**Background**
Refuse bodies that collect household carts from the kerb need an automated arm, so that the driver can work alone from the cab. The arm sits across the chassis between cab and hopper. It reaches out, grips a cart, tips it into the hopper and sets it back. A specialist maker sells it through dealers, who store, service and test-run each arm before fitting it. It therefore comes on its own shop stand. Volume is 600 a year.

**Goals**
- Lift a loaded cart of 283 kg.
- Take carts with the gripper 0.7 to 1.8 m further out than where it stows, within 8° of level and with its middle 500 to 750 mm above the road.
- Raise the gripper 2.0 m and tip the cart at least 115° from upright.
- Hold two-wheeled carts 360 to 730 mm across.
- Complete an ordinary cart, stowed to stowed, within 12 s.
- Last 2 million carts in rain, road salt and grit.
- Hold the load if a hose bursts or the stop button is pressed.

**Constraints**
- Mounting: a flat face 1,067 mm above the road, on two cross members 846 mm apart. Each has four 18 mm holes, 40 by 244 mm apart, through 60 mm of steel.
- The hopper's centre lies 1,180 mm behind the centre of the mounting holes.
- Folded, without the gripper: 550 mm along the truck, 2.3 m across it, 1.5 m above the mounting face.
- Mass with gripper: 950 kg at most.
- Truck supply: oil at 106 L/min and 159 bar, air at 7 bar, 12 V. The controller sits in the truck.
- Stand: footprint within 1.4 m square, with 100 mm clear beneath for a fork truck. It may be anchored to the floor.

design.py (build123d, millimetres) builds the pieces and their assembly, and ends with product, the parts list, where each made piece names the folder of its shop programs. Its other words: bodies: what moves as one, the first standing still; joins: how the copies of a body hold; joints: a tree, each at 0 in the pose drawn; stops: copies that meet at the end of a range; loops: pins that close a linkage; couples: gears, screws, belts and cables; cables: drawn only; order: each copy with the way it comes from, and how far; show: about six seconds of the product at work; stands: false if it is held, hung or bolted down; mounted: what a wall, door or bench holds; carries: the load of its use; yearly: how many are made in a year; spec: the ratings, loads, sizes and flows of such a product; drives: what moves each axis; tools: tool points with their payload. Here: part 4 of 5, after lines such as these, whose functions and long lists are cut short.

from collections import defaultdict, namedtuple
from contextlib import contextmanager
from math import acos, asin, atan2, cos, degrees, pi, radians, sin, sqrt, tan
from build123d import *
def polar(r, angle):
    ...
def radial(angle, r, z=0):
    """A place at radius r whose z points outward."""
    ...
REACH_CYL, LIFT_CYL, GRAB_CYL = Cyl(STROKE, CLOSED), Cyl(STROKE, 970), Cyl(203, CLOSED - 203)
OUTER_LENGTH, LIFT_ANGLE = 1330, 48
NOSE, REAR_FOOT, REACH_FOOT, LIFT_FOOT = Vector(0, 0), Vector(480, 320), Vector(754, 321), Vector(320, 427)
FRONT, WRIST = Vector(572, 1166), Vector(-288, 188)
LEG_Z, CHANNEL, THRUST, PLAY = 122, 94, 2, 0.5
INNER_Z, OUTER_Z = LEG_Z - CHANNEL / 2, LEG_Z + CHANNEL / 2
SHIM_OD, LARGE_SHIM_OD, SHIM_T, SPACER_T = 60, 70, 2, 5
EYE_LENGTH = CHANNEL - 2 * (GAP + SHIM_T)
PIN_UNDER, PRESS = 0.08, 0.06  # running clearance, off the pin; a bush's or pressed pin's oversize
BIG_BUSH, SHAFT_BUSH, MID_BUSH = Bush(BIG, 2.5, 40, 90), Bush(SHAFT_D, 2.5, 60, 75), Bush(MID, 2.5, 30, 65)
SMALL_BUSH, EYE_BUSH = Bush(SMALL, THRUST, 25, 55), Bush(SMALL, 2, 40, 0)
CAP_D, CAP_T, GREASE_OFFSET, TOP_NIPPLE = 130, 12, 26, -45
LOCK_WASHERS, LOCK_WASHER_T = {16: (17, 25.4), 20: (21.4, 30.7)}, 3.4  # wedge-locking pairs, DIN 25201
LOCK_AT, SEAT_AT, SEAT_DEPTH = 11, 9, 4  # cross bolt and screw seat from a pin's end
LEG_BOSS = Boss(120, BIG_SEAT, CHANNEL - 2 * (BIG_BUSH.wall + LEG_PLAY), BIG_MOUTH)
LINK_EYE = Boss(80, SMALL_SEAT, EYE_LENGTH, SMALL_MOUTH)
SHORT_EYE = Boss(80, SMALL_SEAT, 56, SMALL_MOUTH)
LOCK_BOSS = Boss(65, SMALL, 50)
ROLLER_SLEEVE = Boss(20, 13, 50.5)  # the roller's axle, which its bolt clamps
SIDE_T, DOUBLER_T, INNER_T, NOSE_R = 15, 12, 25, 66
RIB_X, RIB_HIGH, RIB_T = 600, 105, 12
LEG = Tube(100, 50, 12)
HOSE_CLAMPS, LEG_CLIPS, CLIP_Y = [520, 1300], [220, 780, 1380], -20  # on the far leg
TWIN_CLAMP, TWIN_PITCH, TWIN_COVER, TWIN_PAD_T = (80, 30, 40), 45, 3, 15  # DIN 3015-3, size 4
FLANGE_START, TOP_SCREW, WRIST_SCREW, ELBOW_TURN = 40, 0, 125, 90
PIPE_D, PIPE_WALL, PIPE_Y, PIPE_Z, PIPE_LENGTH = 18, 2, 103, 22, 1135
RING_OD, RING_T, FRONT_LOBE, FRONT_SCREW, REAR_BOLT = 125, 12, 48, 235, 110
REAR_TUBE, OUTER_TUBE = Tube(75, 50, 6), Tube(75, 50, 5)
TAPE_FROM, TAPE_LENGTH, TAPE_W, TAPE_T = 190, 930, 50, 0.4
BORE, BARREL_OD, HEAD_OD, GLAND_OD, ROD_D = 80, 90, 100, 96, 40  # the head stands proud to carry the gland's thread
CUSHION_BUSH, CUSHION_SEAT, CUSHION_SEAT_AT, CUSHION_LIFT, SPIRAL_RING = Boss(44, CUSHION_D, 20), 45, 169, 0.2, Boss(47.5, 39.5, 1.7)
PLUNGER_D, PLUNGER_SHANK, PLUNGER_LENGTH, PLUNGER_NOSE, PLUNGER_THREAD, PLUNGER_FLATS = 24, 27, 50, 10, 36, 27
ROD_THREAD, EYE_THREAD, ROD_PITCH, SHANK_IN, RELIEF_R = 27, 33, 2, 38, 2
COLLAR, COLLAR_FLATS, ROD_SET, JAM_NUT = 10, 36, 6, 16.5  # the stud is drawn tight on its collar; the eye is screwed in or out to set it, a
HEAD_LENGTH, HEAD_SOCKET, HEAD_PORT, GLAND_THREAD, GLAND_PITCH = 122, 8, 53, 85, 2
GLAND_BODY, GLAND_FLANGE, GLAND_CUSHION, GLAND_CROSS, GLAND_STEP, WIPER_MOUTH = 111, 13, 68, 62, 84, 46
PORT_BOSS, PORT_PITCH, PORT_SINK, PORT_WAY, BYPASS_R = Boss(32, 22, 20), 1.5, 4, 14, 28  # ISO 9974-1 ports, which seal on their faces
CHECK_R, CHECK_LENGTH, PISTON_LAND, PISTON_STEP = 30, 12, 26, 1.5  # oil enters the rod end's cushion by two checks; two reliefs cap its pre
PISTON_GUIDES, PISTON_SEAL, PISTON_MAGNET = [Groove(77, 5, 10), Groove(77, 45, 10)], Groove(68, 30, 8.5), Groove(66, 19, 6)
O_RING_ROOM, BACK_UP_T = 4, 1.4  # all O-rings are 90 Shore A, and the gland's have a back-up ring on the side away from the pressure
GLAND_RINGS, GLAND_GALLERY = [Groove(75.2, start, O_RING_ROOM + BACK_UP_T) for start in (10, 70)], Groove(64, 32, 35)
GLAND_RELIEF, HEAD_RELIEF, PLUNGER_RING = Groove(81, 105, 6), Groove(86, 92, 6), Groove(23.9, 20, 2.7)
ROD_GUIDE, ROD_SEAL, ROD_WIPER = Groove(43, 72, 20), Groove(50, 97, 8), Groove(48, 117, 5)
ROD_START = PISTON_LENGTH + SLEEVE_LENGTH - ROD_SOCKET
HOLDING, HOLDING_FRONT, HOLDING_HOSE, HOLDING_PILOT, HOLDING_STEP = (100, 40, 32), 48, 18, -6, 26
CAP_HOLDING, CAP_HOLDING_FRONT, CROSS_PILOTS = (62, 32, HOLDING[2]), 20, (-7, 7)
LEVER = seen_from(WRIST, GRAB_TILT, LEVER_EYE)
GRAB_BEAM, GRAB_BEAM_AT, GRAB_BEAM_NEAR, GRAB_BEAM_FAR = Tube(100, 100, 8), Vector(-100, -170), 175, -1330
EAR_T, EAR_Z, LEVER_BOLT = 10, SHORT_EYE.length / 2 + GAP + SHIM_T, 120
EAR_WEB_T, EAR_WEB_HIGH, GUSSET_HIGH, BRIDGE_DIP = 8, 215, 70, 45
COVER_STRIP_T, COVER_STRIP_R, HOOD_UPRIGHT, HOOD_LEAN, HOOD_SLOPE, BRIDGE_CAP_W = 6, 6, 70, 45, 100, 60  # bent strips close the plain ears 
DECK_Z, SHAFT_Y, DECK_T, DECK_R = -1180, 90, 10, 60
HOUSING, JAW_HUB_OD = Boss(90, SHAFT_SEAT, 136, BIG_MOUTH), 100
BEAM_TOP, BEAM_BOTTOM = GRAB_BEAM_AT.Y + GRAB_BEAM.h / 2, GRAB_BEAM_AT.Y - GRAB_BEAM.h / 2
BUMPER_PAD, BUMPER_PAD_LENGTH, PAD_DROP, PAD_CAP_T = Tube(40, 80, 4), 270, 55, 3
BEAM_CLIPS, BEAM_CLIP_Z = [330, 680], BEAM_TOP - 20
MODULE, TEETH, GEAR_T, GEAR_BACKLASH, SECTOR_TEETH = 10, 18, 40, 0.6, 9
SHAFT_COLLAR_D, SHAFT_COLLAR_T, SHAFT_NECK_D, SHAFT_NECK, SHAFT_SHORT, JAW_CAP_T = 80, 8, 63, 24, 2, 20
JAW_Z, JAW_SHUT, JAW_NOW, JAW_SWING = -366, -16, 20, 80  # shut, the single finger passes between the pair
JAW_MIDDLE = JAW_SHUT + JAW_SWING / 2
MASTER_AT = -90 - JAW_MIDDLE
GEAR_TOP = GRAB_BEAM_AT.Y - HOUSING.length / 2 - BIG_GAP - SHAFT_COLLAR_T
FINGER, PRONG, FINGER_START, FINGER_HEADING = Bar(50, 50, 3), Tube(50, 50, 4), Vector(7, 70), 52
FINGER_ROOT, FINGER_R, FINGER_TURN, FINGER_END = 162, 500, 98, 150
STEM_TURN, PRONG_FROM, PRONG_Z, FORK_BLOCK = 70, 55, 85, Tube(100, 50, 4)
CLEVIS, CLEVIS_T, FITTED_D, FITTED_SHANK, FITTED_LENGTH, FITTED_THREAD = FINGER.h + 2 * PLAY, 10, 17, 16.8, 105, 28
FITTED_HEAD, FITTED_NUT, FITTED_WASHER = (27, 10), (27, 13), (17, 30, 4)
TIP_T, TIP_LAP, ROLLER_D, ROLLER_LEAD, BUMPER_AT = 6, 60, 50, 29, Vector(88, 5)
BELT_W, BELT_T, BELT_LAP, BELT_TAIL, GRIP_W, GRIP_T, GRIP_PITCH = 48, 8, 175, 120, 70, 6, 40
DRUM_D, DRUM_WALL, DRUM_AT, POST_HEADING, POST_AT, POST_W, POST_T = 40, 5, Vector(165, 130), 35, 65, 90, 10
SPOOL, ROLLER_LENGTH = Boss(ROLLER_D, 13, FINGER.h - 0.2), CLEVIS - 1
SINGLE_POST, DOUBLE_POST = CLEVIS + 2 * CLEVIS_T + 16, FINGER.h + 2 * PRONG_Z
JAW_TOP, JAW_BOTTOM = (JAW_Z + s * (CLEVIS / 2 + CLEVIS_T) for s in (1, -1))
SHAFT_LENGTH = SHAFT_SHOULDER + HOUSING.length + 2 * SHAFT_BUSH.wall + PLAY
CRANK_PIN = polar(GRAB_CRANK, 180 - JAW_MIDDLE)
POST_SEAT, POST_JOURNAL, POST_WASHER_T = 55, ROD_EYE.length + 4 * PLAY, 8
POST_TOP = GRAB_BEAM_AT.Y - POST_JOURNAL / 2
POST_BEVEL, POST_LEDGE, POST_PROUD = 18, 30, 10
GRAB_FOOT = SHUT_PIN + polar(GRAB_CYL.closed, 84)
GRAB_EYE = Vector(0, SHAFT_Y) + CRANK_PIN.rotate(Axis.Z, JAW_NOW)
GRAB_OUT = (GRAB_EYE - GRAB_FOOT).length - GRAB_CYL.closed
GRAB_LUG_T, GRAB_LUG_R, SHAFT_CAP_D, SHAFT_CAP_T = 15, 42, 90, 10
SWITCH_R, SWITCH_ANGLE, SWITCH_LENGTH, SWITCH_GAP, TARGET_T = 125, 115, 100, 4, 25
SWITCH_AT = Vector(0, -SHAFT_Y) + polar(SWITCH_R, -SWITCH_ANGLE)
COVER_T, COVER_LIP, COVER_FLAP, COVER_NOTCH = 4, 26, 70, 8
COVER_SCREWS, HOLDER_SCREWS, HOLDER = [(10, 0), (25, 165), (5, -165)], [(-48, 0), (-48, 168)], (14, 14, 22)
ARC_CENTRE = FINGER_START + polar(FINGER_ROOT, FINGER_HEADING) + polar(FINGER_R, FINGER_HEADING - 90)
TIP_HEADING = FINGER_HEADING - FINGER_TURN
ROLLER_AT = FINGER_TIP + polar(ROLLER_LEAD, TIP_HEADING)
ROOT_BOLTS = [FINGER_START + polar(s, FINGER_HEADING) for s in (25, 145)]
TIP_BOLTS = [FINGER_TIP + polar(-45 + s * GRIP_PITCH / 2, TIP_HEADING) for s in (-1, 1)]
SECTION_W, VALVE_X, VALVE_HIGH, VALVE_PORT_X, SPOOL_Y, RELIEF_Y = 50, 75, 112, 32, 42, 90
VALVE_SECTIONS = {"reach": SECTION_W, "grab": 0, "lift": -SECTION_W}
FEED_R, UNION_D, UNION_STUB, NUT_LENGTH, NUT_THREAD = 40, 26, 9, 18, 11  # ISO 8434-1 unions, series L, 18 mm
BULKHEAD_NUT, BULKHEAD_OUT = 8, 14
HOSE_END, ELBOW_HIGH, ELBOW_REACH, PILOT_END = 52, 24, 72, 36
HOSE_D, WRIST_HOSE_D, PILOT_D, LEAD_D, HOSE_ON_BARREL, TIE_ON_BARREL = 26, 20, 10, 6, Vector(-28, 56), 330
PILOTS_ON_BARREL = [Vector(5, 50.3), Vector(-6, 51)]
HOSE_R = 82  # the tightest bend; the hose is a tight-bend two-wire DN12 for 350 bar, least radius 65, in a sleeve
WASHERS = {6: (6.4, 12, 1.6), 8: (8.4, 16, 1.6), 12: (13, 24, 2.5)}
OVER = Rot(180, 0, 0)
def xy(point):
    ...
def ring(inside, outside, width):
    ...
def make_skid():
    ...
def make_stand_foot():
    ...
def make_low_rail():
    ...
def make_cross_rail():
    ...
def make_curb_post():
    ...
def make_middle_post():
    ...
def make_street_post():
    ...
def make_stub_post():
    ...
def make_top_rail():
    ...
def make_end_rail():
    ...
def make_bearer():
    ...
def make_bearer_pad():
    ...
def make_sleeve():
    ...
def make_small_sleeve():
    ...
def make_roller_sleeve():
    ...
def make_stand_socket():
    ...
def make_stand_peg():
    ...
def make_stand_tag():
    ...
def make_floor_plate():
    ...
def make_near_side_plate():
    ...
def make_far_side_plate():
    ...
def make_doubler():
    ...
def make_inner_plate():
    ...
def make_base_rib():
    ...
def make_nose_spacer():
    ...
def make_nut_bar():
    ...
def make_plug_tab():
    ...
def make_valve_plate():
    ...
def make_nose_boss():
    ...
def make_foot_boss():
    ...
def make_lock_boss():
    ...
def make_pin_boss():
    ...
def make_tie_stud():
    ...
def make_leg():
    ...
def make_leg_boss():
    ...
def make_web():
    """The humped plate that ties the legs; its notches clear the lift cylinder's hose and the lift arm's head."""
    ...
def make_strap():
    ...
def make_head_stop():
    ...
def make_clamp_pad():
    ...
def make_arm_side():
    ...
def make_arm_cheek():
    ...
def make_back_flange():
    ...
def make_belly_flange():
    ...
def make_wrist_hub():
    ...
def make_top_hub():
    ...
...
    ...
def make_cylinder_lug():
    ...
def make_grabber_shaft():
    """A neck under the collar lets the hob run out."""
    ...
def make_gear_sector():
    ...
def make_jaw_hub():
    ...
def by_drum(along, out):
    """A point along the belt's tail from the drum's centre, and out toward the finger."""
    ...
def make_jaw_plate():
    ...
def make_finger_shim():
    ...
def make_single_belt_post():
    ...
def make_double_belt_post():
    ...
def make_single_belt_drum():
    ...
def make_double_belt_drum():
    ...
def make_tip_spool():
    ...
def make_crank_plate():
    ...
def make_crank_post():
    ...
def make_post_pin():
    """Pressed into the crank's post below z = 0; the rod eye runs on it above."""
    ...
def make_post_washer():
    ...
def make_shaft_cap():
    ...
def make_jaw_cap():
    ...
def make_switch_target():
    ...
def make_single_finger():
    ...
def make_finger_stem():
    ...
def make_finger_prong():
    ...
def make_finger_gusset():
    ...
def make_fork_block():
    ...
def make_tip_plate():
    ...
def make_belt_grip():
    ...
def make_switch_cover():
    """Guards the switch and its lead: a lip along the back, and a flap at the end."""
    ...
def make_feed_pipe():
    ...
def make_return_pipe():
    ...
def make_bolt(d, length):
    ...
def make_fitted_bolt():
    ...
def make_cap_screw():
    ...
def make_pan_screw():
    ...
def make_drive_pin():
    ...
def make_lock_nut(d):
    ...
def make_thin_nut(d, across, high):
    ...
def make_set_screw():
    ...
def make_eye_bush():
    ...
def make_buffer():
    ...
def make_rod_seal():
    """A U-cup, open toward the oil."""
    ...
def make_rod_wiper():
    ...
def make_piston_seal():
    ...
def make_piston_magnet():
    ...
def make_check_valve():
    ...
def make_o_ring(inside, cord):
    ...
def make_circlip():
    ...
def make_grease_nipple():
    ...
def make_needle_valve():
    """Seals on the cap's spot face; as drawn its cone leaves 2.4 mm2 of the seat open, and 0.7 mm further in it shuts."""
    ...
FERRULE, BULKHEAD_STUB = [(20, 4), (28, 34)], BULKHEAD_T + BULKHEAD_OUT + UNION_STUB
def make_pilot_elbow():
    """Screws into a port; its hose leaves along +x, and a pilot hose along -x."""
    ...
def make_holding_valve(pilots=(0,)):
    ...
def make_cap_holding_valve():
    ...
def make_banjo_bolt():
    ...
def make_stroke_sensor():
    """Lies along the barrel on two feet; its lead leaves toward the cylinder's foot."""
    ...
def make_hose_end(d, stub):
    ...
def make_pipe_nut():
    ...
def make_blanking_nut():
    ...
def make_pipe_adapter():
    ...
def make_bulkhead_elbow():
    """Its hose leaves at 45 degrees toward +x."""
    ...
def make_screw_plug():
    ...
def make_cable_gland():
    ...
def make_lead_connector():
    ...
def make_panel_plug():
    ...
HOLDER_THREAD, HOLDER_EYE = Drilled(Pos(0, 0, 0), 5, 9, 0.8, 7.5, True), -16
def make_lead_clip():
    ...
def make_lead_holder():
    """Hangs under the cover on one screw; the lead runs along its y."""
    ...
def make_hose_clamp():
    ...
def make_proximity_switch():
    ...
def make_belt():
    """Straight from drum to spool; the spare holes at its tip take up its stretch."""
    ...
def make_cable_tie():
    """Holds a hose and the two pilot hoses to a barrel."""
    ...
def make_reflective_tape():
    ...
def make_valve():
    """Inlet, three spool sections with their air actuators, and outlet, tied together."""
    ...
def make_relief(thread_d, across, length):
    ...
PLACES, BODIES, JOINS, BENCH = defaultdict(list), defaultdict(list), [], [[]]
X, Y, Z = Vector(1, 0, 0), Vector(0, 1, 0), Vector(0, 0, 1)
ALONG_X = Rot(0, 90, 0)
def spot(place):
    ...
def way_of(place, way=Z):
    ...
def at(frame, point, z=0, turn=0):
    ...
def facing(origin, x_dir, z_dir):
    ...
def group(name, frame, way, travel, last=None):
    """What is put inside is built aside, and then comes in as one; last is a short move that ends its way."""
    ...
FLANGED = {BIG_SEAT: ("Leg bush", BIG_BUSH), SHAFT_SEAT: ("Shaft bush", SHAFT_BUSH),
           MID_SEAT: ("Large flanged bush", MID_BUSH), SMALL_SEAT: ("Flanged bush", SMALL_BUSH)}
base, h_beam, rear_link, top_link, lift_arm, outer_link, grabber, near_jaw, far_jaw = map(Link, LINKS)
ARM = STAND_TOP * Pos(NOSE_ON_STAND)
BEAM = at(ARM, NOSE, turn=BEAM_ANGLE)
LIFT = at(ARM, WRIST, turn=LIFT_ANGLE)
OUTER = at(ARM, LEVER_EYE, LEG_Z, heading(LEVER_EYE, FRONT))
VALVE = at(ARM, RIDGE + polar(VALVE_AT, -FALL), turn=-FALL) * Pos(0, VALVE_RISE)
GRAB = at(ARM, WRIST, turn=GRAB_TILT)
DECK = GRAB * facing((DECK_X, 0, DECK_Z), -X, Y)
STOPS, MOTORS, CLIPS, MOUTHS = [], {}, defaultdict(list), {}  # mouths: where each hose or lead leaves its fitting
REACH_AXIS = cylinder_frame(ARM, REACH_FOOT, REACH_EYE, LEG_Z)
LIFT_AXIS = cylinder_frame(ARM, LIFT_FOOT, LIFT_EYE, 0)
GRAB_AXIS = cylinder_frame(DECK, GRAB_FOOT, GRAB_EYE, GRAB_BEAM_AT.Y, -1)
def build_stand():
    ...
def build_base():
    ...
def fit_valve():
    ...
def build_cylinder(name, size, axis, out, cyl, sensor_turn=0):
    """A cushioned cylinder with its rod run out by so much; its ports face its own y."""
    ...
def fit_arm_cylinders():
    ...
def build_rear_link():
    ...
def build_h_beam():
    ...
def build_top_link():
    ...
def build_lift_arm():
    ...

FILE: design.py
def build_grabber_beam():
    beam = grabber.put("Grabber beam", at(GRAB, GRAB_BEAM_AT, GRAB_BEAM_FAR))
    front = GRAB_BEAM_AT.X - GRAB_BEAM.w / 2 + 1.5 * GRAB_BEAM.wall
    ears, seats = [], []
    for piece, middle in (("Plain ear", -LEG_Z), ("Lever ear", LEG_Z)):
        pair = [grabber.put(piece, GRAB * Pos(0, 0, z), travel=GRAB_BEAM_NEAR - z + 20, weld=beam) for z in (middle - EAR_Z - EAR_T, middle + EAR_Z)]
        place = at(GRAB, (0, 0), middle - LEG_BOSS.length / 2, -20)
        seats.append((grabber.put("Leg boss", place, travel=100, weld=pair), place, LEG_BOSS))
        if middle > 0:
            grabber.put("Ear web", GRAB * Pos(front, BEAM_TOP + EAR_WEB_HIGH / 2, middle) * ALONG_X, -Z, weld=[beam, *pair])
        else:
            grabber.put("Ear hood", GRAB * facing((front + COVER_STRIP_T, BEAM_TOP, middle), Y, -X), weld=[beam, *pair])
        ears += pair
    grabber.put("Lock boss", at(GRAB, LEVER, LEG_Z + EAR_Z, LEVER_BOLT), weld=ears[3])
    grabber.put("Pin boss", at(GRAB, LEVER, LEG_Z - EAR_Z) * OVER, weld=ears[2])
    bridge = grabber.put("Ear bridge", GRAB * Pos(front, BEAM_TOP) * ALONG_X, -Z, weld=[beam, *ears[1:3]])
    eaves = BEAM_TOP + GUSSET_HIGH - COVER_STRIP_T / cos(radians(BRIDGE_SLOPE))
    valley = GRAB * facing((front + EAR_WEB_T + BRIDGE_CAP_W / 2, eaves, -BRIDGE_HALF), Z, Y) * Rot(0, BRIDGE_SLOPE, 0)
    grabber.put("Bridge cap", valley, Vector(1, 0, 0).rotate(Axis.Y, -BRIDGE_SLOPE - 90), 30, weld=[bridge, *ears[1:3]])
    grabber.put("Ear gusset", GRAB * Pos(front, BEAM_TOP, -LEG_Z - EAR_Z - EAR_T) * ALONG_X, Y, weld=[beam, ears[0]])
    grabber.put("End plate", at(GRAB, GRAB_BEAM_AT, GRAB_BEAM_NEAR), weld=beam)
    grabber.put("End plate", at(GRAB, GRAB_BEAM_AT, GRAB_BEAM_FAR) * OVER, weld=beam)
    decks = [grabber.put("Deck plate", DECK * Pos(0, 0, z), way, weld=beam) for z, way in ((BEAM_TOP, Z), (BEAM_BOTTOM - DECK_T, -Z))]
    for z, way in ((BEAM_TOP, Z), (BEAM_BOTTOM - GRAB_LUG_T, -Z)):
        grabber.put("Cylinder lug", at(DECK, GRAB_FOOT, z), way, weld=beam)
    grabber.put("Front collar", at(DECK, GRAB_FOOT, BEAM_TOP + GRAB_LUG_T), weld="Cylinder lug-1")
    face, top = BEAM_IN_DECK + GRAB_BEAM.w / 2, BEAM_TOP - PAD_DROP
    place = DECK * Pos(face + BUMPER_PAD.w / 2, 0, top - BUMPER_PAD_LENGTH)
    pad = grabber.put("Bumper pad", place, X, weld=beam)
    caps = [grabber.put("Pad cap", end, weld=pad) for end in (place * OVER, place * Pos(0, 0, BUMPER_PAD_LENGTH))]
    grabber.put("Pad gusset", DECK * Pos(face, EAR_WEB_T / 2, top + PAD_CAP_T) * Rot(90, 0, 0), X, weld=[beam, caps[1]])
    for y in BEAM_CLIPS:
        grabber.clip("beam", DECK * facing((face - GRAB_BEAM.w, y, BEAM_CLIP_Z), Z, -X), beam)
    for s in (-1, 1):
        place = at(DECK, (0, s * SHAFT_Y), GRAB_BEAM_AT.Y - HOUSING.length / 2, 180 + 20 * s)
        seats.append((grabber.put("Shaft housing", place, weld=decks), place, HOUSING))
    for seat in seats:
        grabber.bushes(*seat)


def weld_tip(jaw, frame, finger, level):
    tip = at(frame, ROLLER_AT, level, TIP_HEADING)
    for side in (tip, tip * OVER):
        jaw.put("Tip plate", side * Pos(0, 0, FINGER.h / 2), travel=20, weld=finger)


def fit_belt(jaw, frame, level):
    """One finger's spool, and the belt that spans the finger's curve."""
    axle = at(frame, ROLLER_AT, level, TIP_HEADING)
    jaw.put("Tip spool", axle * Pos(0, 0, -SPOOL.length / 2), X, 80)
    jaw.bolt(12, 70, axle * Rot(180 * (level > 0), 0, 0) * Pos(0, 0, FINGER.h / 2 + TIP_T), FINGER.h + 2 * TIP_T, nut="Thin nut")
    jaw.wrap("Grip belt", frame * Pos(0, 0, level), "wound")
    root = at(frame, by_drum(POST_AT, DRUM_D / 2), level, POST_HEADING) * Rot(90, 0, 0)
    tip = at(frame, (TIP_BOLTS[0] + TIP_BOLTS[1]) / 2, level) * radial(TIP_HEADING + 90, FINGER.w / 2 + BELT_T) * Rot(0, 0, 90)
    for place, length, under, aside in ((root, 40, POST_T, X * 120), (tip, 80, FINGER.w, None)):
        jaw.put("Belt grip", place, travel=20)
        for s in (-1, 1):
            jaw.bolt(8, length, place * Pos(s * GRIP_PITCH / 2, 0, GRIP_T), GRIP_T + BELT_T + under, aside, washer=True)


def build_finger(jaw, s, frame, levels):
    stem = jaw.put("Single finger" if s > 0 else "Finger stem", frame)
    jaw.put("Finger gusset", frame * Pos(0, 0, s * (FINGER.h / 2 - FINGER.r - EAR_WEB_T / 2) - EAR_WEB_T / 2), s * Z, weld=stem)
    if s > 0:
        return weld_tip(jaw, frame, stem, 0)
    along = FINGER_HEADING - (STEM_TURN + PRONG_FROM) / 2
    fork = at(frame, ARC_CENTRE + polar(FINGER_R, along + 90), turn=along)
    for side, level in zip((fork * OVER, fork), levels):
        block = jaw.put("Fork block", side * Pos(0, 0, FINGER.h / 2), weld=stem)
        prong = jaw.put("Finger prong", frame * Pos(0, 0, level), level * Z, weld=block)
        jaw.sleeves("Small sleeve", prong, frame * Pos(0, 0, level), PRONG_HOLES)
        weld_tip(jaw, frame, prong, level)


def build_jaw(jaw, s):
    """s is 1 for the near jaw with its single finger and the crank, -1 for the far jaw with its pair."""
    turned = at(DECK, (0, s * SHAFT_Y), turn=s * JAW_NOW)
    splines = turned * Rot(0, 0, s * MASTER_AT)
    upward = Rot(90 - 90 * s, 0, 0)
    frame = turned * Pos(0, 0, JAW_Z) * upward
    shaft = splines * Pos(0, 0, JAW_BOTTOM + SHAFT_SHORT)
    jaw.put("Grabber shaft", shaft, -Z, 200)
    jaw.caps("Shaft cap", SHAFT_CAP_T, shaft * Pos(0, 0, SHAFT_LENGTH))
    jaw.put("Gear sector", splines * Pos(0, 0, GEAR_TOP - GEAR_T), -Z, 170)
    kind, high, levels = ("Single", SINGLE_POST, [0]) if s > 0 else ("Double", DOUBLE_POST, [-PRONG_Z, PRONG_Z])
    with group(jaw.name, DECK, -Z, 300):
        hub = jaw.put("Jaw hub", splines * Pos(0, 0, JAW_BOTTOM))
        plates = [jaw.put("Jaw plate", frame * Pos(0, 0, (side * (CLEVIS + CLEVIS_T) - CLEVIS_T) / 2), -s * Z, weld=hub) for side in (s, -s)]
        jaw.put(f"{kind} belt drum", at(frame, DRUM_AT, -high / 2), travel=high, weld=plates)
        jaw.put(f"{kind} belt post", at(frame, by_drum(POST_AT, DRUM_D / 2 + BELT_T + POST_T), turn=POST_HEADING) * Rot(90, 0, 0), X, weld=plates)
        if s > 0:
            crank = jaw.put("Crank plate", at(turned, (0, 0), JAW_TOP, 180 - JAW_MIDDLE), weld=[hub, plates[0]])
            post = jaw.put("Crank post", at(turned, CRANK_PIN, JAW_TOP - POST_PROUD, 180 - JAW_MIDDLE), weld=crank)
            jaw.put("Post pin", at(turned, CRANK_PIN, POST_TOP), travel=POST_SEAT + 20, press=post)
        else:
            when_open = SWITCH_ANGLE - JAW_SHUT - JAW_SWING
            jaw.put("Switch target", at(frame, polar(SWITCH_R, when_open), -CLEVIS / 2 - CLEVIS_T, when_open) * OVER, weld=plates[0])
        with group(f"{jaw.name} finger", frame, polar(1, FINGER_HEADING + 60), 200):
            build_finger(jaw, s, frame, levels)
        for z in (FINGER.h / 2, -CLEVIS / 2):
            jaw.put("Finger shim", frame * Pos(0, 0, z), polar(1, FINGER_HEADING + 90), 100)
        jaw.roller(at(frame, BUMPER_AT), -Y)
        bumper, *roots = (at(frame, point) * upward * Pos(0, 0, CLEVIS / 2 + CLEVIS_T) for point in (BUMPER_AT, *ROOT_BOLTS))
        jaw.bolt(12, 90, jaw.washer(12, bumper), CLEVIS + 2 * CLEVIS_T + WASHERS[12][2])
        for place in roots:
            jaw.fitted_bolt(place, CLEVIS + 2 * CLEVIS_T)
        for level in levels:
            fit_belt(jaw, frame, level)
    jaw.caps("Jaw cap", JAW_CAP_T, splines * Pos(0, 0, JAW_BOTTOM) * OVER, length=50)


def fit_cover():
    top = BEAM_TOP + DECK_T
    with group("switch cover", DECK, Z, 150):
        grabber.put("Switch cover", DECK * Pos(0, 0, top))
        for point in HOLDER_SCREWS:
            holder = at(DECK, point, top)
            grabber.put("Lead holder", holder, -Z, 30)
            grabber.put("Pan screw", holder * Pos(0, 0, COVER_T), travel=20)
            CLIPS["beam"].insert(HOLDER_SCREWS.index(point), (grabber.name, (holder * Pos(0, 0, HOLDER_EYE)).position, Vector(way_of(DECK, Y))))
    for point in COVER_SCREWS:
        grabber.bolt(6, 16, grabber.washer(6, at(DECK, point, top + COVER_T)))


def build_grabber():
    with group("grabber", ARM, -X, 400):
        build_grabber_beam()
        with group("grab cylinder", DECK, -X, 300):
            build_cylinder("grab", "Grab", GRAB_AXIS, GRAB_OUT, GRAB_CYL)
        grabber.shims(at(DECK, GRAB_FOOT, GRAB_BEAM_AT.Y), GRAB_BEAM.h, -X, "Spacer washer", SPACER_T)
        seat = at(DECK, GRAB_FOOT, BEAM_TOP + GRAB_LUG_T / 2, 180)
        grabber.put("Cylinder pin", seat * OVER * Pos(0, 0, -SEAT_AT), -Z, 160)
        grabber.set_screw(seat)
        switch = at(DECK, SWITCH_AT, JAW_TOP + TARGET_T + SWITCH_GAP)
        grabber.put("Proximity switch", switch, -Z, 100)
        grabber.put("Switch nut", at(DECK, SWITCH_AT, BEAM_BOTTOM), travel=40)
        grabber.put("Switch nut", at(DECK, SWITCH_AT, BEAM_BOTTOM - DECK_T) * OVER, travel=80)
        MOUTHS["switch"] = switch * Pos(0, 0, SWITCH_LENGTH)
        build_jaw(near_jaw, 1)
        build_jaw(far_jaw, -1)
        near_jaw.caps("Post washer", POST_WASHER_T, at(DECK, GRAB_EYE, POST_TOP + POST_JOURNAL))
        fit_cover()
    wrist = at(LIFT, (0, 0), turn=WRIST_SCREW)
    lift_arm.put("Wrist pin", wrist * Pos(0, 0, -OUTER_Z), travel=WRIST_PIN + 20)
    lift_arm.set_bolt(wrist)
    lift_arm.caps("Pin cap", CAP_T, LIFT * Pos(0, 0, OUTER_Z), LIFT * OVER * Pos(0, 0, OUTER_Z))


def build_outer_link():
    with group("outer link", OUTER, Y, 250):
        tube = outer_link.put("Outer tube", OUTER)
        ends = [("Short eye", SHORT_EYE, at(OUTER, (0, 0), -SHORT_EYE.length / 2, 100)),
                ("Link eye", LINK_EYE, at(OUTER, (OUTER_LENGTH, 0), -EYE_LENGTH / 2, 70))]
        eyes = [outer_link.put(piece, place, weld=tube) for piece, _, place in ends]
        outer_link.straps(tube, OUTER, OUTER_LENGTH, OUTER_TUBE.w / 2, [LINK_EYE.od / 2] * 2)
        for eye, (_, size, place) in zip(eyes, ends):
            outer_link.bushes(eye, place, size)
        outer_link.put("Reflective tape", OUTER * Pos(TAPE_FROM + TAPE_LENGTH / 2, 0, OUTER_TUBE.h / 2), glue=tube)
    top_link.shims(at(ARM, FRONT, LEG_Z), CHANNEL, -X)
    seat = at(ARM, FRONT, INNER_Z - SIDE_T / 2, FRONT_SCREW)
    top_link.put("Cylinder pin", seat * Pos(0, 0, -SEAT_AT), travel=160)
    top_link.set_screw(seat)
    top_link.set_screw(seat * Pos(0, 0, CHANNEL + SIDE_T), PIN_UNDER / 2)
    grabber.shims(at(GRAB, LEVER, LEG_Z), 2 * EAR_Z, Y)
    grabber.cross_pin("Lever pin", at(GRAB, LEVER, LEG_Z + EAR_Z + LOCK_BOSS.length, LEVER_BOLT), LEVER_PIN)


build_stand()
build_base()
fit_valve()
fit_arm_cylinders()
build_rear_link()
build_h_beam()
build_top_link()
build_lift_arm()
build_grabber()
build_outer_link()


# ------------------------------------------------------------------ hoses and leads
def via(body, frame, *points):
    return [(body, (frame * Pos(*point)).position, None) for point in points]


def mouth(body, key, sense=1):
    return [(body, MOUTHS[key].position, sense * Vector(way_of(MOUTHS[key])))]


def bow(body, frame, centre, r, *marks):
    """Stations on an anticlockwise arc about the frame's z, each mark an (angle, z)."""
    return [(body, (frame * Pos(*xy(Vector(*centre) + polar(r, a)), z)).position, Vector(way_of(frame, polar(1, a + 90)))) for a, z in marks]


def cable(d, *runs):
    stations = [station for run in runs for station in run]
    through = []
    for k, (body, point, way) in enumerate(stations):
        if way is None:
            before, after = stations[max(k - 1, 0)][1], stations[min(k + 1, len(stations) - 1)][1]
            way = (point - before).normalized() + (after - point).normalized() if 0 < k < len(stations) - 1 else after - before
        through.append([body, [round(v, 1) for v in point], [round(v, 3) for v in way.normalized()]])
    return {"d": d, "finish": "black rubber", "through": through}


def from_valve(name, end, z):
    """Up from a port and over the actuators in one arch, which leans across to z."""
    x, r = (-VALVE_PORT_X, HOSE_R) if end == "head" else (VALVE_PORT_X, HOSE_R + 40)
    start, top = VALVE_SECTIONS[name], VALVE_HIGH + HOSE_END
    arch = via("base", VALVE, *[(*xy(Vector(x - r, top) + polar(r, 35 * k)), start + (z - start) * k**2 / 25) for k in range(1, 5)])
    return mouth("base", ("valve", name, end)) + arch


def round_foot(body, axis, z, r, *angles):
    """An arc about a cylinder's foot that ends in line with the hose at the cap's port; the angles run back from there."""
    centre = (BARREL_OD / 2 - PORT_SINK + PORT_BOSS.length + ELBOW_HIGH - r, 22)
    return bow(body, axis * facing((0, 0, 0), Y, X), centre, r, *[(-a, z) for a in angles])


def reach_hose(end, z):
    low = via("base", ARM, (940, 435, z)) + round_foot("base", REACH_AXIS, LEG_Z - z, HOSE_R, 160, 120)
    low += round_foot("reach barrel", REACH_AXIS, 3 if end == "cap" else LEG_Z - z, HOSE_R, 15)
    along = [(-31, 70, 130), (-31, 64, 190), *[(*xy(HOSE_ON_BARREL), TIE_ON_BARREL + z) for z in (-70, 0, 70)], (-12, 74, 520)]
    return cable(HOSE_D, from_valve("reach", end, z), low, via("reach barrel", REACH_AXIS, *along) if end == "head" else [],
                 mouth("reach barrel", ("reach", end), -1))


def lift_hose(end, z):
    low = via("base", ARM, (925, 440, z), (780, 320, z), (RIB_X, 285, z), (440, 305, z)) + round_foot("base", LIFT_AXIS, -z, HOSE_R + 25, 130, 90)
    along = via("lift barrel", LIFT_AXIS, (28, 84, 30), (32, 70, 140), (30, 60, 260), (24, 62, 400), (8, 76, 520)) if end == "head" else []
    return cable(HOSE_D, from_valve("lift", end, z), low, along, mouth("lift barrel", ("lift", end), -1))


def pilot_hose(name, axis, y, *along):
    barrel = f"{name} barrel"
    return cable(PILOT_D, mouth(barrel, (name, "branch", y)), via(barrel, axis, *along), mouth(barrel, (name, "pilot", y), -1))


def pilot_hoses():
    reach = [pilot_hose("reach", REACH_AXIS, y, *[(*xy(point), z) for z in (TIE_ON_BARREL, 480)]) for y, point in zip(CROSS_PILOTS, PILOTS_ON_BARREL)]
    lift = pilot_hose("lift", LIFT_AXIS, 0, (-3, 68, 250), (-6, 51, TIE_ON_BARREL), (-6, 51, 480), (-2, 58, 570))
    return [*reach, lift, pilot_hose("grab", GRAB_AXIS, 0, (0, 68, 290))]


def reach_lead():
    """Past the end of the cylinder's foot pin, where the swing leaves its length alone, and along the floor plate."""
    near = via("reach barrel", REACH_AXIS, (78, -20, 110))
    low = via("base", ARM, (*xy(REACH_FOOT), 36), (790, 255, 34), (900, 230, 15))
    return cable(LEAD_D, mouth("reach barrel", ("reach", "sensor")), near, low, CLIPS["reach"], mouth("base", ("plug", "reach"), -1))


def lift_lead():
    """Clipped to the cap, round the foot with the lift hoses and through the rib: all between the inner plates, where no leg comes."""
    on_cap, on_plate, *on_floor = CLIPS["lift barrel"] + CLIPS["inner plate"] + CLIPS["lift"]
    near = via("lift barrel", LIFT_AXIS, (54, -13, 155))
    loop = bow("lift barrel", LIFT_AXIS * facing((0, 0, 0), Z, -X), (0, 0), 72, (85, -41)) + bow("base", ARM, xy(LIFT_FOOT), 80, (250, -43))
    rib = via("base", ARM, (510, 268, -32), (RIB_X, 250, -28), (760, 232, -36), (900, 229, -48))
    return cable(LEAD_D, mouth("lift barrel", ("lift", "sensor")), near, [on_cap], loop, [on_plate], rib, on_floor, mouth("base", ("plug", "lift"), -1))


TWIN_Y = -LEG.w / 2 - TWIN_PAD_T - TWIN_CLAMP[2] / 2


def grab_hose(end, s):
    """Along the floor plate under both feet, across below the nose, up the back of the far leg and over the head."""
    z, leg_z = LEG_Z - 30 * s, -LEG_Z + s * TWIN_PITCH / 2
    drop = [(965, 445, 38), (930, 310, 60), (865, 245, 90)] if end == "cap" else [(980, 440, 68), (950, 300, 112), (870, 240, 148)]
    low = via("base", ARM, *drop, (754, 234, z), (560, 238, z), (400, 244, z), (290, 208, z), (230, 120, z), (185, 20, z),
              (165, -115 + 14 * s, z - 10), (132, -200 + 16 * s, 0), (100, -150 + 16 * s, leg_z + 10))
    leg = via("H-beam", BEAM, (60, -92, leg_z), (200, -74, leg_z), *[(x + along, TWIN_Y, leg_z) for x in HOSE_CLAMPS for along in (-100, 0, 100)],
              (1530, -98, leg_z))
    head = via("lift arm", ARM, (1138, 1370, leg_z + 12), (1045, 1478, s * 14 - 72), (885, 1497, s * 18 - 30), (750, 1457, s * PIPE_Z))
    return cable(HOSE_D, from_valve("grab", end, drop[0][2]), low, leg, head, mouth("lift arm", ("pipe", end), -1))


def wrist_hose(end, s):
    slack = via("lift arm", LIFT, (105, 240 - 10 * s, s * PIPE_Z - 75))
    rear = [(0, 90, -315), (118, -70, -275)] if end == "cap" else [(-60, 60, -340), (120, -115, -570)]
    return cable(WRIST_HOSE_D, mouth("lift arm", ("bulkhead", end)), slack, via("grabber", GRAB, *rear), mouth("grab barrel", ("grab", end), -1))


def switch_leads():
    """From the switch to the connector in the junction box; from there with the grab hoses over the head and round the nose, to the plug."""
    holders, clips = CLIPS["beam"][:2], CLIPS["beam"][2:]
    deck = [via("grabber", DECK, *points) for points in ([(-54, -178, -150), (-58, -90, -128)], [(-58, 90, -126)], [(-25, 220, -130), (28, 270, BEAM_CLIP_Z)])]
    wrist = via("grabber", GRAB, (-32, -95, -410), (5, -35, -320), (38, 20, -232), (25, 84, -170))
    arm = via("lift arm", LIFT, (110, -5, -85), (170, -38, -64), (240, -45, -54))
    head = via("lift arm", LIFT, (1190, 48, -62), (1240, 70, -61), (1290, 76, -58), (1360, 86, -46), (1470, 88, -44))
    head += via("lift arm", ARM, (765, 1441, -42), (893, 1482, -66), (1040, 1464, -104), (1130, 1365, -156))
    nose = via("H-beam", BEAM, (120, -55, -158), (40, -72, -162))
    floor = via("base", ARM, (75, -150, -125), (108, -205, 10), (145, -120, 102), (185, 20, LEG_Z), (230, 120, LEG_Z), (290, 208, LEG_Z), (400, 246, LEG_Z),
                (560, 250, LEG_Z), (754, 232, LEG_Z), (880, 230, 115))
    return [cable(LEAD_D, mouth("grabber", "switch"), deck[0], holders[:1], deck[1], holders[1:], deck[2], clips, wrist,
                  *[mouth("lift arm", (key, 0), -1) for key in ("grommet", "gland", "terminal")]),
            cable(LEAD_D, *[mouth("lift arm", (key, 1)) for key in ("terminal", "gland", "grommet")], arm, CLIPS["arm"], head,
                  via("H-beam", BEAM, (1550, -85, -168)), CLIPS["leg"], nose, floor, CLIPS["switch"], mouth("base", ("plug", "switch"), -1))]


def copies(name, piece):
    return [place * piece for place in PLACES[name]]


if __name__ == "__main__":
    assembly = Compound(children=[
        *copies("Skid", make_skid()),  # Skid
        *copies("Stand foot", make_stand_foot()),  # Stand foot
        *copies("Low rail", make_low_rail()),  # Low rail
        *copies("Cross rail", make_cross_rail()),  # Cross rail
        *copies("Stand socket", make_stand_socket()),  # Stand socket
        *copies("Stand peg", make_stand_peg()),  # Stand peg
        *copies("Stub post", make_stub_post()),  # Stub post
        *copies("Curb post", make_curb_post()),  # Curb post
        *copies("Middle post", make_middle_post()),  # Middle post
        *copies("Street post", make_street_post()),  # Street post
        *copies("Top rail", make_top_rail()),  # Top rail
        *copies("Stand tag", make_stand_tag()),  # Stand tag
        *copies("End rail", make_end_rail()),  # End rail
        *copies("Bearer", make_bearer()),  # Bearer
        *copies("Sleeve", make_sleeve()),  # Sleeve
        *copies("Bearer pad", make_bearer_pad()),  # Bearer pad
        *copies("Floor plate", make_floor_plate()),  # Floor plate
        *copies("Nut bar", make_nut_bar()),  # Nut bar
        *copies("Plug tab", make_plug_tab()),  # Plug tab
        *copies("Lead clip", make_lead_clip()),  # Lead clip
        *copies("Inner plate", make_inner_plate()),  # Inner plate
        *copies("Base rib", make_base_rib()),  # Base rib
        *copies("Nose spacer", make_nose_spacer()),  # Nose spacer
        *copies("Near side plate", make_near_side_plate()),  # Near side plate
        *copies("Doubler", make_doubler()),  # Doubler
        *copies("Nose boss", make_nose_boss()),  # Nose boss
        *copies("Far side plate", make_far_side_plate()),  # Far side plate
        *copies("Foot boss", make_foot_boss()),  # Foot boss
        *copies("Pin boss", make_pin_boss()),  # Pin boss
        *copies("Valve plate", make_valve_plate()),  # Valve plate
        *copies("Tie stud", make_tie_stud()),  # Tie stud
        *copies("Panel plug", make_panel_plug()),  # Panel plug
        *copies("Lock washer M16", ring(*LOCK_WASHERS[16], LOCK_WASHER_T)),  # Lock washer M16
        *copies("Bolt M16x100", make_bolt(16, 100)),  # Bolt M16x100
        *copies("Valve", make_valve()),  # Valve
        *copies("Main relief", make_relief(PORT_BOSS.bore, 38, 90)),  # Main relief
        *copies("High port relief", make_relief(18, 27, 60)),  # High port relief
        *copies("Low port relief", make_relief(18, 27, 60)),  # Low port relief
        *copies("Bolt M10x100", make_bolt(10, 100)),  # Bolt M10x100
        *copies("Valve hose end", make_hose_end(PORT_BOSS.bore, 12)),  # Valve hose end
        *copies("Pipe adapter", make_pipe_adapter()),  # Pipe adapter
        *copies("Blanking nut", make_blanking_nut()),  # Blanking nut
        *copies("Return pipe", make_return_pipe()),  # Return pipe
        *copies("Feed pipe", make_feed_pipe()),  # Feed pipe
        *copies("Pipe nut", make_pipe_nut()),  # Pipe nut
        *copies("Cylinder cap", make_cylinder_cap()),  # Cylinder cap
        *copies("Cylinder eye", make_cylinder_eye()),  # Cylinder eye
        *copies("Arm barrel", make_arm_barrel()),  # Arm barrel
        *copies("Cylinder head", make_cylinder_head()),  # Cylinder head
        *copies("Port boss", make_port_boss()),  # Port boss
        *copies("Sensor pad", make_sensor_pad()),  # Sensor pad
        *copies("Flanged bush", wrapped_bush(SMALL_BUSH)),  # Flanged bush
        *copies("Grease nipple", make_grease_nipple()),  # Grease nipple
        *copies("Cushion bush", make_cushion_bush()),  # Cushion bush
        *copies("Spiral ring", ring(SPIRAL_RING.bore, SPIRAL_RING.od, SPIRAL_RING.length)),  # Spiral ring
        *copies("Cushion valve", make_needle_valve()),  # Cushion valve
        *copies("Lift rod", make_lift_rod()),  # Lift rod
        *copies("Gland", make_gland()),  # Gland
        *copies("Check valve", make_check_valve()),  # Check valve
        *copies("Cushion relief", make_check_valve()),  # Cushion relief
        *copies("Rod guide", ring(ROD_D + 0.1, ROD_GUIDE.d, ROD_GUIDE.width)),  # Rod guide
        *copies("Rod seal", make_rod_seal()),  # Rod seal
        *copies("Rod wiper", make_rod_wiper()),  # Rod wiper
        *copies("Back-up ring", ring(GLAND_RINGS[0].d, BORE, BACK_UP_T)),  # Back-up ring
        *copies("Gland O-ring", make_o_ring(75, 3)),  # Gland O-ring
        *copies("Piston", make_piston()),  # Piston
        *copies("Piston seal", make_piston_seal()),  # Piston seal
        *copies("Piston guide", ring(PISTON_GUIDES[0].d, BORE - 0.1, 9.7)),  # Piston guide
        *copies("Piston magnet", make_piston_magnet()),  # Piston magnet
        *copies("Cushion plunger", make_cushion_plunger()),  # Cushion plunger
        *copies("Plunger O-ring", make_o_ring(23, 2)),  # Plunger O-ring
        *copies("Eye shank", make_eye_shank()),  # Eye shank
        *copies("Rod eye", make_rod_eye()),  # Rod eye
        *copies("Eye bush", make_eye_bush()),  # Eye bush
        *copies("Jam nut", make_thin_nut(EYE_THREAD, 50, JAM_NUT)),  # Jam nut
        *copies("Pilot elbow", make_pilot_elbow()),  # Pilot elbow
        *copies("Holding valve", make_holding_valve()),  # Holding valve
        *copies("Reach holding valve", make_holding_valve(CROSS_PILOTS)),  # Reach holding valve
        *copies("Cap holding valve", make_cap_holding_valve()),  # Cap holding valve
        *copies("Grip holding valve", make_holding_valve()),  # Grip holding valve
        *copies("Banjo bolt", make_banjo_bolt()),  # Banjo bolt
        *copies("Stroke sensor", make_stroke_sensor()),  # Stroke sensor
        *copies("Spacer washer", make_spacer_washer()),  # Spacer washer

        *copies("Shim washer", make_shim_washer()),  # Shim washer
        *copies("Cylinder pin", make_cylinder_pin()),  # Cylinder pin
        *copies("Set screw", make_set_screw()),  # Set screw
        *copies("Reach rod", make_reach_rod()),  # Reach rod
        *copies("Cable tie", make_cable_tie()),  # Cable tie
        *copies("Rear tube", make_rear_tube()),  # Rear tube
        *copies("Foot eye", make_foot_eye()),  # Foot eye
        *copies("Link eye", make_link_eye()),  # Link eye
        *copies("Lug plate", make_lug_plate()),  # Lug plate
        *copies("Lock boss", make_lock_boss()),  # Lock boss
        *copies("Strap", make_strap()),  # Strap
        *copies("Large flanged bush", wrapped_bush(MID_BUSH)),  # Large flanged bush
        *copies("Large shim washer", make_large_shim_washer()),  # Large shim washer
        *copies("Foot pin", make_foot_pin()),  # Foot pin
        *copies("Bolt M12x110", make_bolt(12, 110)),  # Bolt M12x110
        *copies("Lock nut M12", make_lock_nut(12)),  # Lock nut M12
        *copies("Short link pin", make_short_link_pin()),  # Short link pin
        *copies("Bolt M10x80", make_bolt(10, 80)),  # Bolt M10x80
        *copies("Lock nut M10", make_lock_nut(10)),  # Lock nut M10
        *copies("Web", make_web()),  # Web
        *copies("Leg", make_leg()),  # Leg
        *copies("Leg boss", make_leg_boss()),  # Leg boss
        *copies("Head stop", make_head_stop()),  # Head stop
        *copies("Buffer", make_buffer()),  # Buffer
        *copies("Buffer screw", make_cap_screw()),  # Buffer screw
        *copies("Clamp pad", make_clamp_pad()),  # Clamp pad
        *copies("Leg bush", wrapped_bush(BIG_BUSH)),  # Leg bush
        *copies("Hose clamp", make_hose_clamp()),  # Hose clamp
        *copies("Bolt M8x55", make_bolt(8, 55)),  # Bolt M8x55
        *copies("Nose pin", make_nose_pin()),  # Nose pin
        *copies("Bolt M16x25", make_bolt(16, 25)),  # Bolt M16x25
        *copies("Top link plate", make_top_link_plate()),  # Top link plate
        *copies("Top link tie", make_top_link_tie()),  # Top link tie
        *copies("Top ring", make_top_ring()),  # Top ring
        *copies("Front collar", make_front_collar()),  # Front collar
        *copies("Data plate", make_data_plate()),  # Data plate
        *copies("Drive pin", make_drive_pin()),  # Drive pin
        *copies("Plate bush", make_plate_bush()),  # Plate bush
        *copies("Ring bush", make_ring_bush()),  # Ring bush
        *copies("Long link pin", make_long_link_pin()),  # Long link pin
        *copies("Arm side", make_arm_side()),  # Arm side
        *copies("Back flange", make_back_flange()),  # Back flange
        *copies("Belly flange", make_belly_flange()),  # Belly flange
        *copies("Arm cheek", make_arm_cheek()),  # Arm cheek
        *copies("Crank boss", make_crank_boss()),  # Crank boss
        *copies("Striker pad", make_striker_pad()),  # Striker pad
        *copies("Top hub", make_top_hub()),  # Top hub
        *copies("Wrist hub", make_wrist_hub()),  # Wrist hub
        *copies("Lifting eye", make_lifting_eye()),  # Lifting eye
        *copies("Bulkhead", make_bulkhead()),  # Bulkhead
        *copies("Clamp base", make_clamp_base()),  # Clamp base
        *copies("Junction box", make_junction_box()),  # Junction box
        *copies("End plate", make_end_plate()),  # End plate
        *copies("Plug flange", make_plug_flange()),  # Plug flange
        *copies("Lead connector", make_lead_connector()),  # Lead connector
        *copies("Bolt M5x8", make_bolt(5, 8)),  # Bolt M5x8
        *copies("Screw plug", make_screw_plug()),  # Screw plug
        *copies("Cable gland", make_cable_gland()),  # Cable gland
        *copies("Junction lid", make_junction_lid()),  # Junction lid
        *copies("Bulkhead elbow", make_bulkhead_elbow()),  # Bulkhead elbow
        *copies("Bulkhead nut", make_thin_nut(UNION_D, 36, BULKHEAD_NUT)),  # Bulkhead nut
        *copies("Arm pipe", make_arm_pipe()),  # Arm pipe
        *copies("Pipe hose end", make_hose_end(UNION_D, UNION_STUB)),  # Pipe hose end
        *copies("Clamp bar", make_clamp_bar()),  # Clamp bar
        *copies("Bolt M8x30", make_bolt(8, 30)),  # Bolt M8x30
        *copies("Top pin", make_top_pin()),  # Top pin
        *copies("Bolt M16x35", make_bolt(16, 35)),  # Bolt M16x35
        *copies("Pin cap", make_pin_cap()),  # Pin cap
        *copies("Lock washer M20", ring(*LOCK_WASHERS[20], LOCK_WASHER_T)),  # Lock washer M20
        *copies("Bolt M20x40", make_bolt(20, 40)),  # Bolt M20x40
        *copies("Crank pin", make_crank_pin()),  # Crank pin
        *copies("Circlip", make_circlip()),  # Circlip
        *copies("Grabber beam", make_grabber_beam()),  # Grabber beam
        *copies("Plain ear", make_plain_ear()),  # Plain ear
        *copies("Ear web", make_ear_web()),  # Ear web
        *copies("Lever ear", make_lever_ear()),  # Lever ear
        *copies("Ear bridge", make_ear_bridge()),  # Ear bridge
        *copies("Ear hood", make_ear_hood()),  # Ear hood
        *copies("Bridge cap", make_bridge_cap()),  # Bridge cap
        *copies("Ear gusset", make_ear_gusset()),  # Ear gusset
        *copies("Deck plate", make_deck_plate()),  # Deck plate
        *copies("Cylinder lug", make_cylinder_lug()),  # Cylinder lug
        *copies("Bumper pad", make_bumper_pad()),  # Bumper pad
        *copies("Pad cap", make_pad_cap()),  # Pad cap
        *copies("Pad gusset", make_pad_gusset()),  # Pad gusset
        *copies("Shaft housing", make_shaft_housing()),  # Shaft housing
        *copies("Shaft bush", wrapped_bush(SHAFT_BUSH)),  # Shaft bush
        *copies("Grab barrel", make_grab_barrel()),  # Grab barrel
        *copies("Grab rod", make_grab_rod()),  # Grab rod
        *copies("Proximity switch", make_proximity_switch()),  # Proximity switch
        *copies("Switch nut", make_thin_nut(18, 24, 4)),  # Switch nut
        *copies("Grabber shaft", make_grabber_shaft()),  # Grabber shaft
        *copies("Shaft cap", make_shaft_cap()),  # Shaft cap
        *copies("Gear sector", make_gear_sector()),  # Gear sector
        *copies("Jaw hub", make_jaw_hub()),  # Jaw hub
        *copies("Jaw plate", make_jaw_plate()),  # Jaw plate
        *copies("Single belt drum", make_single_belt_drum()),  # Single belt drum
        *copies("Single belt post", make_single_belt_post()),  # Single belt post
        *copies("Crank plate", make_crank_plate()),  # Crank plate
        *copies("Crank post", make_crank_post()),  # Crank post
        *copies("Post pin", make_post_pin()),  # Post pin
        *copies("Post washer", make_post_washer()),  # Post washer
        *copies("Single finger", make_single_finger()),  # Single finger
        *copies("Finger gusset", make_finger_gusset()),  # Finger gusset
        *copies("Small sleeve", make_small_sleeve()),  # Small sleeve
        *copies("Tip plate", make_tip_plate()),  # Tip plate
        *copies("Rubber roller", ring(ROLLER_SLEEVE.od + 0.5, ROLLER_D, ROLLER_LENGTH)),  # Rubber roller
        *copies("Roller sleeve", make_roller_sleeve()),  # Roller sleeve
        *copies("Washer M12", ring(*WASHERS[12])),  # Washer M12
        *copies("Bolt M12x90", make_bolt(12, 90)),  # Bolt M12x90
        *copies("Finger shim", make_finger_shim()),  # Finger shim
        *copies("Fitted bolt", make_fitted_bolt()),  # Fitted bolt
        *copies("Hardened washer", ring(*FITTED_WASHER)),  # Hardened washer
        *copies("Fitted bolt nut", make_thin_nut(16, *FITTED_NUT)),  # Fitted bolt nut
        *copies("Tip spool", make_tip_spool()),  # Tip spool
        *copies("Bolt M12x70", make_bolt(12, 70)),  # Bolt M12x70
        *copies("Thin nut M12", make_thin_nut(12, 18, 6)),  # Thin nut M12
        *copies("Grip belt", make_belt()),  # Grip belt
        *copies("Belt grip", make_belt_grip()),  # Belt grip
        *copies("Bolt M8x40", make_bolt(8, 40)),  # Bolt M8x40
        *copies("Washer M8", ring(*WASHERS[8])),  # Washer M8
        *copies("Lock nut M8", make_lock_nut(8)),  # Lock nut M8
        *copies("Bolt M8x80", make_bolt(8, 80)),  # Bolt M8x80
        *copies("Jaw cap", make_jaw_cap()),  # Jaw cap
        *copies("Bolt M20x50", make_bolt(20, 50)),  # Bolt M20x50
        *copies("Double belt drum", make_double_belt_drum()),  # Double belt drum
        *copies("Double belt post", make_double_belt_post()),  # Double belt post
        *copies("Switch target", make_switch_target()),  # Switch target
        *copies("Finger stem", make_finger_stem()),  # Finger stem
        *copies("Fork block", make_fork_block()),  # Fork block
        *copies("Finger prong", make_finger_prong()),  # Finger prong
        *copies("Switch cover", make_switch_cover()),  # Switch cover
        *copies("Lead holder", make_lead_holder()),  # Lead holder
        *copies("Pan screw", make_pan_screw()),  # Pan screw
        *copies("Washer M6", ring(*WASHERS[6])),  # Washer M6
        *copies("Bolt M6x16", make_bolt(6, 16)),  # Bolt M6x16
        *copies("Bolt M6x12", make_bolt(6, 12)),  # Bolt M6x12
        *copies("Wrist pin", make_wrist_pin()),  # Wrist pin
        *copies("Outer tube", make_outer_tube()),  # Outer tube
        *copies("Short eye", make_short_eye()),  # Short eye
        *copies("Reflective tape", make_reflective_tape()),  # Reflective tape
        *copies("Lever pin", make_lever_pin()),  # Lever pin
    ])


# ------------------------------------------------------------------ product
YELLOW, STAND_DARK, STAND_OCHRE = "#e6a50f paint", "#4a4630 paint", "#b88a1c paint"
S235, S355, ALLOY, SHAFTING, IRON = "mild steel S235", "structural steel S355", "alloy steel 42CrMo4", "hardened shaft steel", "ductile iron"
MADE = {
    (S355, STAND_DARK): ["Stand foot", "Curb post", "Middle post", "Street post", "Stub post", "Top rail", "Stand socket"],
    (S355, STAND_OCHRE): ["Skid", "Low rail", "Cross rail", "End rail", "Bearer", "Bearer pad", "Stand peg"],
    (S235, YELLOW): ["Arm pipe", "Feed pipe", "Return pipe", "Junction box", "Junction lid", "Plug flange", "Data plate", "Pad cap", "Plug tab"],
    (S355, YELLOW): [
        "Floor plate", "Near side plate", "Far side plate", "Doubler", "Inner plate", "Base rib", "Nose spacer", "Valve plate", "Nose boss", "Foot boss",
        "Lock boss", "Pin boss", "Leg", "Leg boss", "Web", "Strap", "Arm side", "Arm cheek", "Back flange", "Belly flange", "Wrist hub", "Top hub",
        "Crank boss", "Lifting eye", "Bulkhead", "Clamp base", "Clamp bar", "End plate", "Top link plate", "Top link tie", "Top ring", "Front collar",
        "Rear tube", "Lug plate", "Foot eye", "Link eye", "Short eye", "Outer tube", "Pin cap", "Cylinder cap", "Cylinder eye", "Arm barrel", "Grab barrel",
        "Cylinder head", "Port boss", "Sensor pad", "Rod eye", "Grabber beam", "Lever ear", "Plain ear", "Ear web", "Ear bridge", "Ear gusset", "Deck plate",
        "Shaft housing", "Bumper pad", "Cylinder lug", "Jaw hub", "Jaw plate", "Single belt post", "Double belt post", "Crank plate", "Crank post", "Shaft cap",
        "Jaw cap", "Striker pad", "Ear hood", "Bridge cap",
        "Switch target", "Single finger", "Finger stem", "Finger prong", "Fork block", "Tip plate", "Belt grip", "Tie stud", "Switch cover", "Sleeve",
        "Small sleeve", "Nut bar", "Head stop", "Clamp pad", "Pad gusset", "Single belt drum", "Double belt drum", "Tip spool", "Finger gusset", "Post washer"],
    (S355, "zinc steel"): ["Shim washer", "Large shim washer", "Spacer washer", "Roller sleeve", "Stand tag"],
    ("steel DC01", "zinc steel"): ["Finger shim"],
    (SHAFTING, YELLOW): ["Nose pin"],
    (SHAFTING, "steel"): ["Top pin", "Wrist pin"],
    (SHAFTING, "chrome"): ["Reach rod", "Lift rod", "Grab rod"],
    (ALLOY, "blackened steel"): ["Foot pin", "Long link pin", "Short link pin", "Lever pin", "Cylinder pin", "Crank pin", "Post pin"],
    (ALLOY, "steel"): ["Cushion plunger", "Grabber shaft"],
    (ALLOY, YELLOW): ["Gear sector", "Eye shank"],
    (IRON, YELLOW): ["Gland"],
    (IRON, "cast iron"): ["Piston"],
    ("phosphor bronze", "phosphor bronze"): ["Plate bush", "Ring bush", "Cushion bush"],
}


def thread(male, d, pitch, start, end):
    return {"male": male, "d": d, "pitch": pitch, "from": list(start), "to": list(end)}


def stub(d, pitch, length):
    return [thread(True, d, pitch, (0, 0, 0), (0, 0, -length))]


def tapped(hole):
    return thread(False, hole.d, hole.pitch, spot(hole.place), spot(hole.place * Pos(0, 0, -hole.thread)))


def socket(d, pitch, length):
    return [thread(False, d, pitch, (0, 0, 0), (0, 0, length))]


def bought(name, material, finish=None, **more):
    return {"bought": name, "material": material, "finish": finish or material, **more}


PIECES = {name: {"folder": name.lower().replace(" ", "_"), "material": material, "finish": finish}
          for (material, finish), names in MADE.items() for name in names}
PIECES["Gland"]["threads"] = [thread(True, GLAND_THREAD, GLAND_PITCH, (0, 0, GLAND_STEP), (0, 0, GLAND_RELIEF.start))]
PIECES["Cylinder head"]["threads"] = [thread(False, GLAND_THREAD, GLAND_PITCH, (0, 0, HEAD_STEP), (0, 0, HEAD_LENGTH))]
PIECES["Cushion plunger"]["threads"] = [thread(True, PLUNGER_D, 3, (0, 0, ROD_START - 6), (0, 0, PLUNGER_END))]
PIECES["Eye shank"]["threads"] = [thread(True, ROD_THREAD, ROD_PITCH, (0, 0, -2 * RELIEF_R), (0, 0, -SHANK_IN)),
                                  thread(True, EYE_THREAD, ROD_PITCH, (0, 0, COLLAR + 2 * RELIEF_R), (0, 0, SHANK_END))]
PIECES["Rod eye"]["threads"] = [tapped(EYE_SOCKET)]
for name, cyl in (("Reach rod", REACH_CYL), ("Lift rod", LIFT_CYL), ("Grab rod", GRAB_CYL)):
    PIECES[name]["threads"] = [*map(tapped, rod_holes(rod_length(cyl)))]
STANDARDS = {"Bolt": "ISO4017", "Lock nut": "ISO7040", "Thin nut": "ISO4035", "Washer": "ISO7089"}
PIECES |= {name: {"bought": name.replace(kind, standard), "finish": "zinc steel"}
           for kind, standard in STANDARDS.items() for name in PLACES if name.startswith(kind)}
BRONZE, PLATED, PORT_STUB = "phosphor bronze", "zinc steel", stub(PORT_BOSS.bore, PORT_PITCH, 12)
PIECES |= {
    "Set screw": {"bought": "ISO4026 M8x20"},
    "Buffer screw": {"bought": "ISO4762 M8x30", "finish": PLATED},
    "Pan screw": {"bought": "ISO7045 M5x10", "finish": PLATED},
    "Fitted bolt": bought("HV fit bolt EN 14399-8 M16x105, 10.9", "steel", PLATED,
                          threads=[thread(True, 16, 2, (0, 0, FITTED_THREAD - FITTED_LENGTH), (0, 0, -FITTED_LENGTH))]),
    "Fitted bolt nut": bought("HV nut EN 14399-4 M16, class 10", "steel", PLATED, threads=socket(16, 2, FITTED_NUT[1])),
    "Hardened washer": bought("HV washer EN 14399-6 17 x 30 x 4", "steel", PLATED),
    "Drive pin": bought("round head grooved pin ISO 8746 3 x 8", "steel", YELLOW),
    "Jam nut": bought("thin nut ISO 8675 M33x2", "steel", YELLOW, threads=socket(EYE_THREAD, ROD_PITCH, JAM_NUT)),
    "Lock washer M16": bought("wedge-locking washer pair DIN 25201 M16", "steel", PLATED),
    "Lock washer M20": bought("wedge-locking washer pair DIN 25201 M20", "steel", PLATED),
    "Gland O-ring": {"bought": "ORING 75x3", "material": "rubber NBR"},
    "Plunger O-ring": {"bought": "ORING 23x2", "material": "rubber NBR"},
    "Cable gland": {"bought": "GLAND M16"},
    "Spiral ring": bought("internal spiral retaining ring without lugs, for a 45 mm bore with a DIN 472 groove", "spring steel", "blackened steel",
                          flexible=True),
    "Circlip": bought("circlip DIN 472 40 x 1.75", "spring steel", "blackened steel", flexible=True),
    **{piece: bought(f"flanged perforated wrapped bush ISO 3547 {bush.bore} x {seat:.0f} x {bush.length}", BRONZE) for seat, (piece, bush) in FLANGED.items()},
    "Eye bush": bought("perforated wrapped bush ISO 3547 40 x 44 x 40", BRONZE),
    "Buffer": bought("polyurethane buffer 130 x 32 x 60, 95 Shore A, with two steel-lined screw holes", "TPU", "black rubber"),
    "Grease nipple": bought("grease nipple DIN 71412 A M10x1", "steel", PLATED, threads=stub(10, 1, 6)),
    "Cushion valve": bought("cushion needle cartridge M10x1 with check and ED face seal, 350 bar", "steel", PLATED, threads=stub(10, 1, 10)),
    "Check valve": bought("screw-in check valve M8x1, 500 bar", "steel", threads=stub(8, 1, CHECK_LENGTH)),
    "Cushion relief": bought("screw-in relief valve M8x1, set to 250 bar", "steel", threads=stub(8, 1, CHECK_LENGTH)),
    "Piston magnet": bought("half of a piston magnet ring 78 x 66 x 6", "steel", "nickel"),
    "Stroke sensor": bought("Hall-effect stroke sensor for the outside of a steel barrel, 406 mm, 9-32 V 30 mA, 0.5-4.5 V out, IP69K",
                            "aluminium 6063-T6", YELLOW),
    "Back-up ring": bought("scarf-cut back-up ring 80 x 75.2 x 1.4", "PTFE", "white plastic", flexible=True),
    "Rod guide": bought("rod guide strip 40 x 43 x 20", "PTFE", "#6b5b45 plastic", flexible=True),
    "Piston guide": bought("piston guide strip 80 x 77 x 9.7", "PTFE", "#6b5b45 plastic", flexible=True),
    "Rod seal": bought("rod U-cup 40 x 50 x 7.3", "TPU", "#1f6f9c plastic"),
    "Rod wiper": bought("rod wiper 40 x 48 x 5/8", "TPU", "black rubber"),
    "Piston seal": bought("double-acting piston seal 80 x 68 x 8", "TPU", "#1f6f9c plastic"),
    "Pilot elbow": bought("tee adapter M22x1.5 with ED seal and crimped hose ends DN12 and DN4", "steel", PLATED, threads=PORT_STUB),
    **{piece: bought(f"port-mounted counterbalance valve 90 L/min, {bar} bar whatever the back pressure, pilot 4.5:1, with seals and {ends}", "steel", finish)
       for piece, bar, ends, finish in (("Holding valve", 230, "hose ends", YELLOW), ("Grip holding valve", 110, "hose ends", YELLOW),
                                        ("Reach holding valve", 230, "hose ends, cross-piloted", YELLOW),
                                        ("Cap holding valve", 140, "hose ends, cross-piloted", PLATED))},
    "Banjo bolt": bought("hollow bolt M22x1.5 with seal", "steel", YELLOW,
                         threads=[thread(True, PORT_BOSS.bore, PORT_PITCH, (0, 0, 3 - HOLDING[2]), (0, 0, -HOLDING[2] - 12))]),
    "Valve hose end": bought("crimped hose end DN12 M22x1.5 with ED seal", "steel", PLATED, threads=PORT_STUB),
    "Pipe hose end": bought("crimped hose end DN12, 18 L male M26x1.5", "steel", PLATED, threads=stub(UNION_D, PORT_PITCH, UNION_STUB)),
    "Pipe nut": bought("tube nut with cutting ring, 18 L, M26x1.5", "steel", YELLOW, threads=socket(UNION_D, PORT_PITCH, NUT_THREAD)),
    "Blanking nut": bought("blanking nut with cone, 18 L, M26x1.5", "steel", YELLOW, threads=socket(UNION_D, PORT_PITCH, NUT_THREAD)),
    "Pipe adapter": bought("straight adapter M22x1.5 to 18 L, with ED seal", "steel", YELLOW,
                           threads=[*PORT_STUB, thread(True, UNION_D, PORT_PITCH, (0, 0, 10), (0, 0, 10 + UNION_STUB))]),
    "Bulkhead elbow": bought("45 degree bulkhead adapter 18 L with crimped hose end DN10", "steel", YELLOW, threads=stub(UNION_D, PORT_PITCH, BULKHEAD_STUB)),
    "Bulkhead nut": bought("bulkhead lock nut M26x1.5", "steel", YELLOW, threads=socket(UNION_D, PORT_PITCH, BULKHEAD_NUT)),
    "Hose clamp": bought("twin hose clamp DIN 3015-3 size 4, 26.9 mm, with cover plate", "PP", "black plastic", grams=110),
    "Lead clip": bought("weld-on cable clip for 6 mm", "steel DC01", YELLOW),
    "Lead holder": bought("screw-on cable holder for 6 mm, with M5 insert", "PA6", YELLOW, threads=[tapped(HOLDER_THREAD)]),
    "Panel plug": bought("M12 panel plug, 4 poles, IP67, 30 V 4 A, M16x1.5 mount", "brass", "nickel", grams=25, threads=stub(16, 1.5, 10)),
    "Screw plug": bought("flanged hexagon plug M24x1.5", "steel", YELLOW, threads=stub(24, 1.5, 9)),
    "Lead connector": bought("sealed three-way connector pair on its clip, IP67, 24 V 10 A", "PA6", "grey plastic", grams=25),
    "Proximity switch": bought("inductive proximity switch M18x1 10-30 V 200 mA, 8 mm range", "brass", YELLOW, grams=110,
                               threads=[thread(True, 18, 1, (0, 0, 0), (0, 0, SWITCH_LENGTH - 6))]),
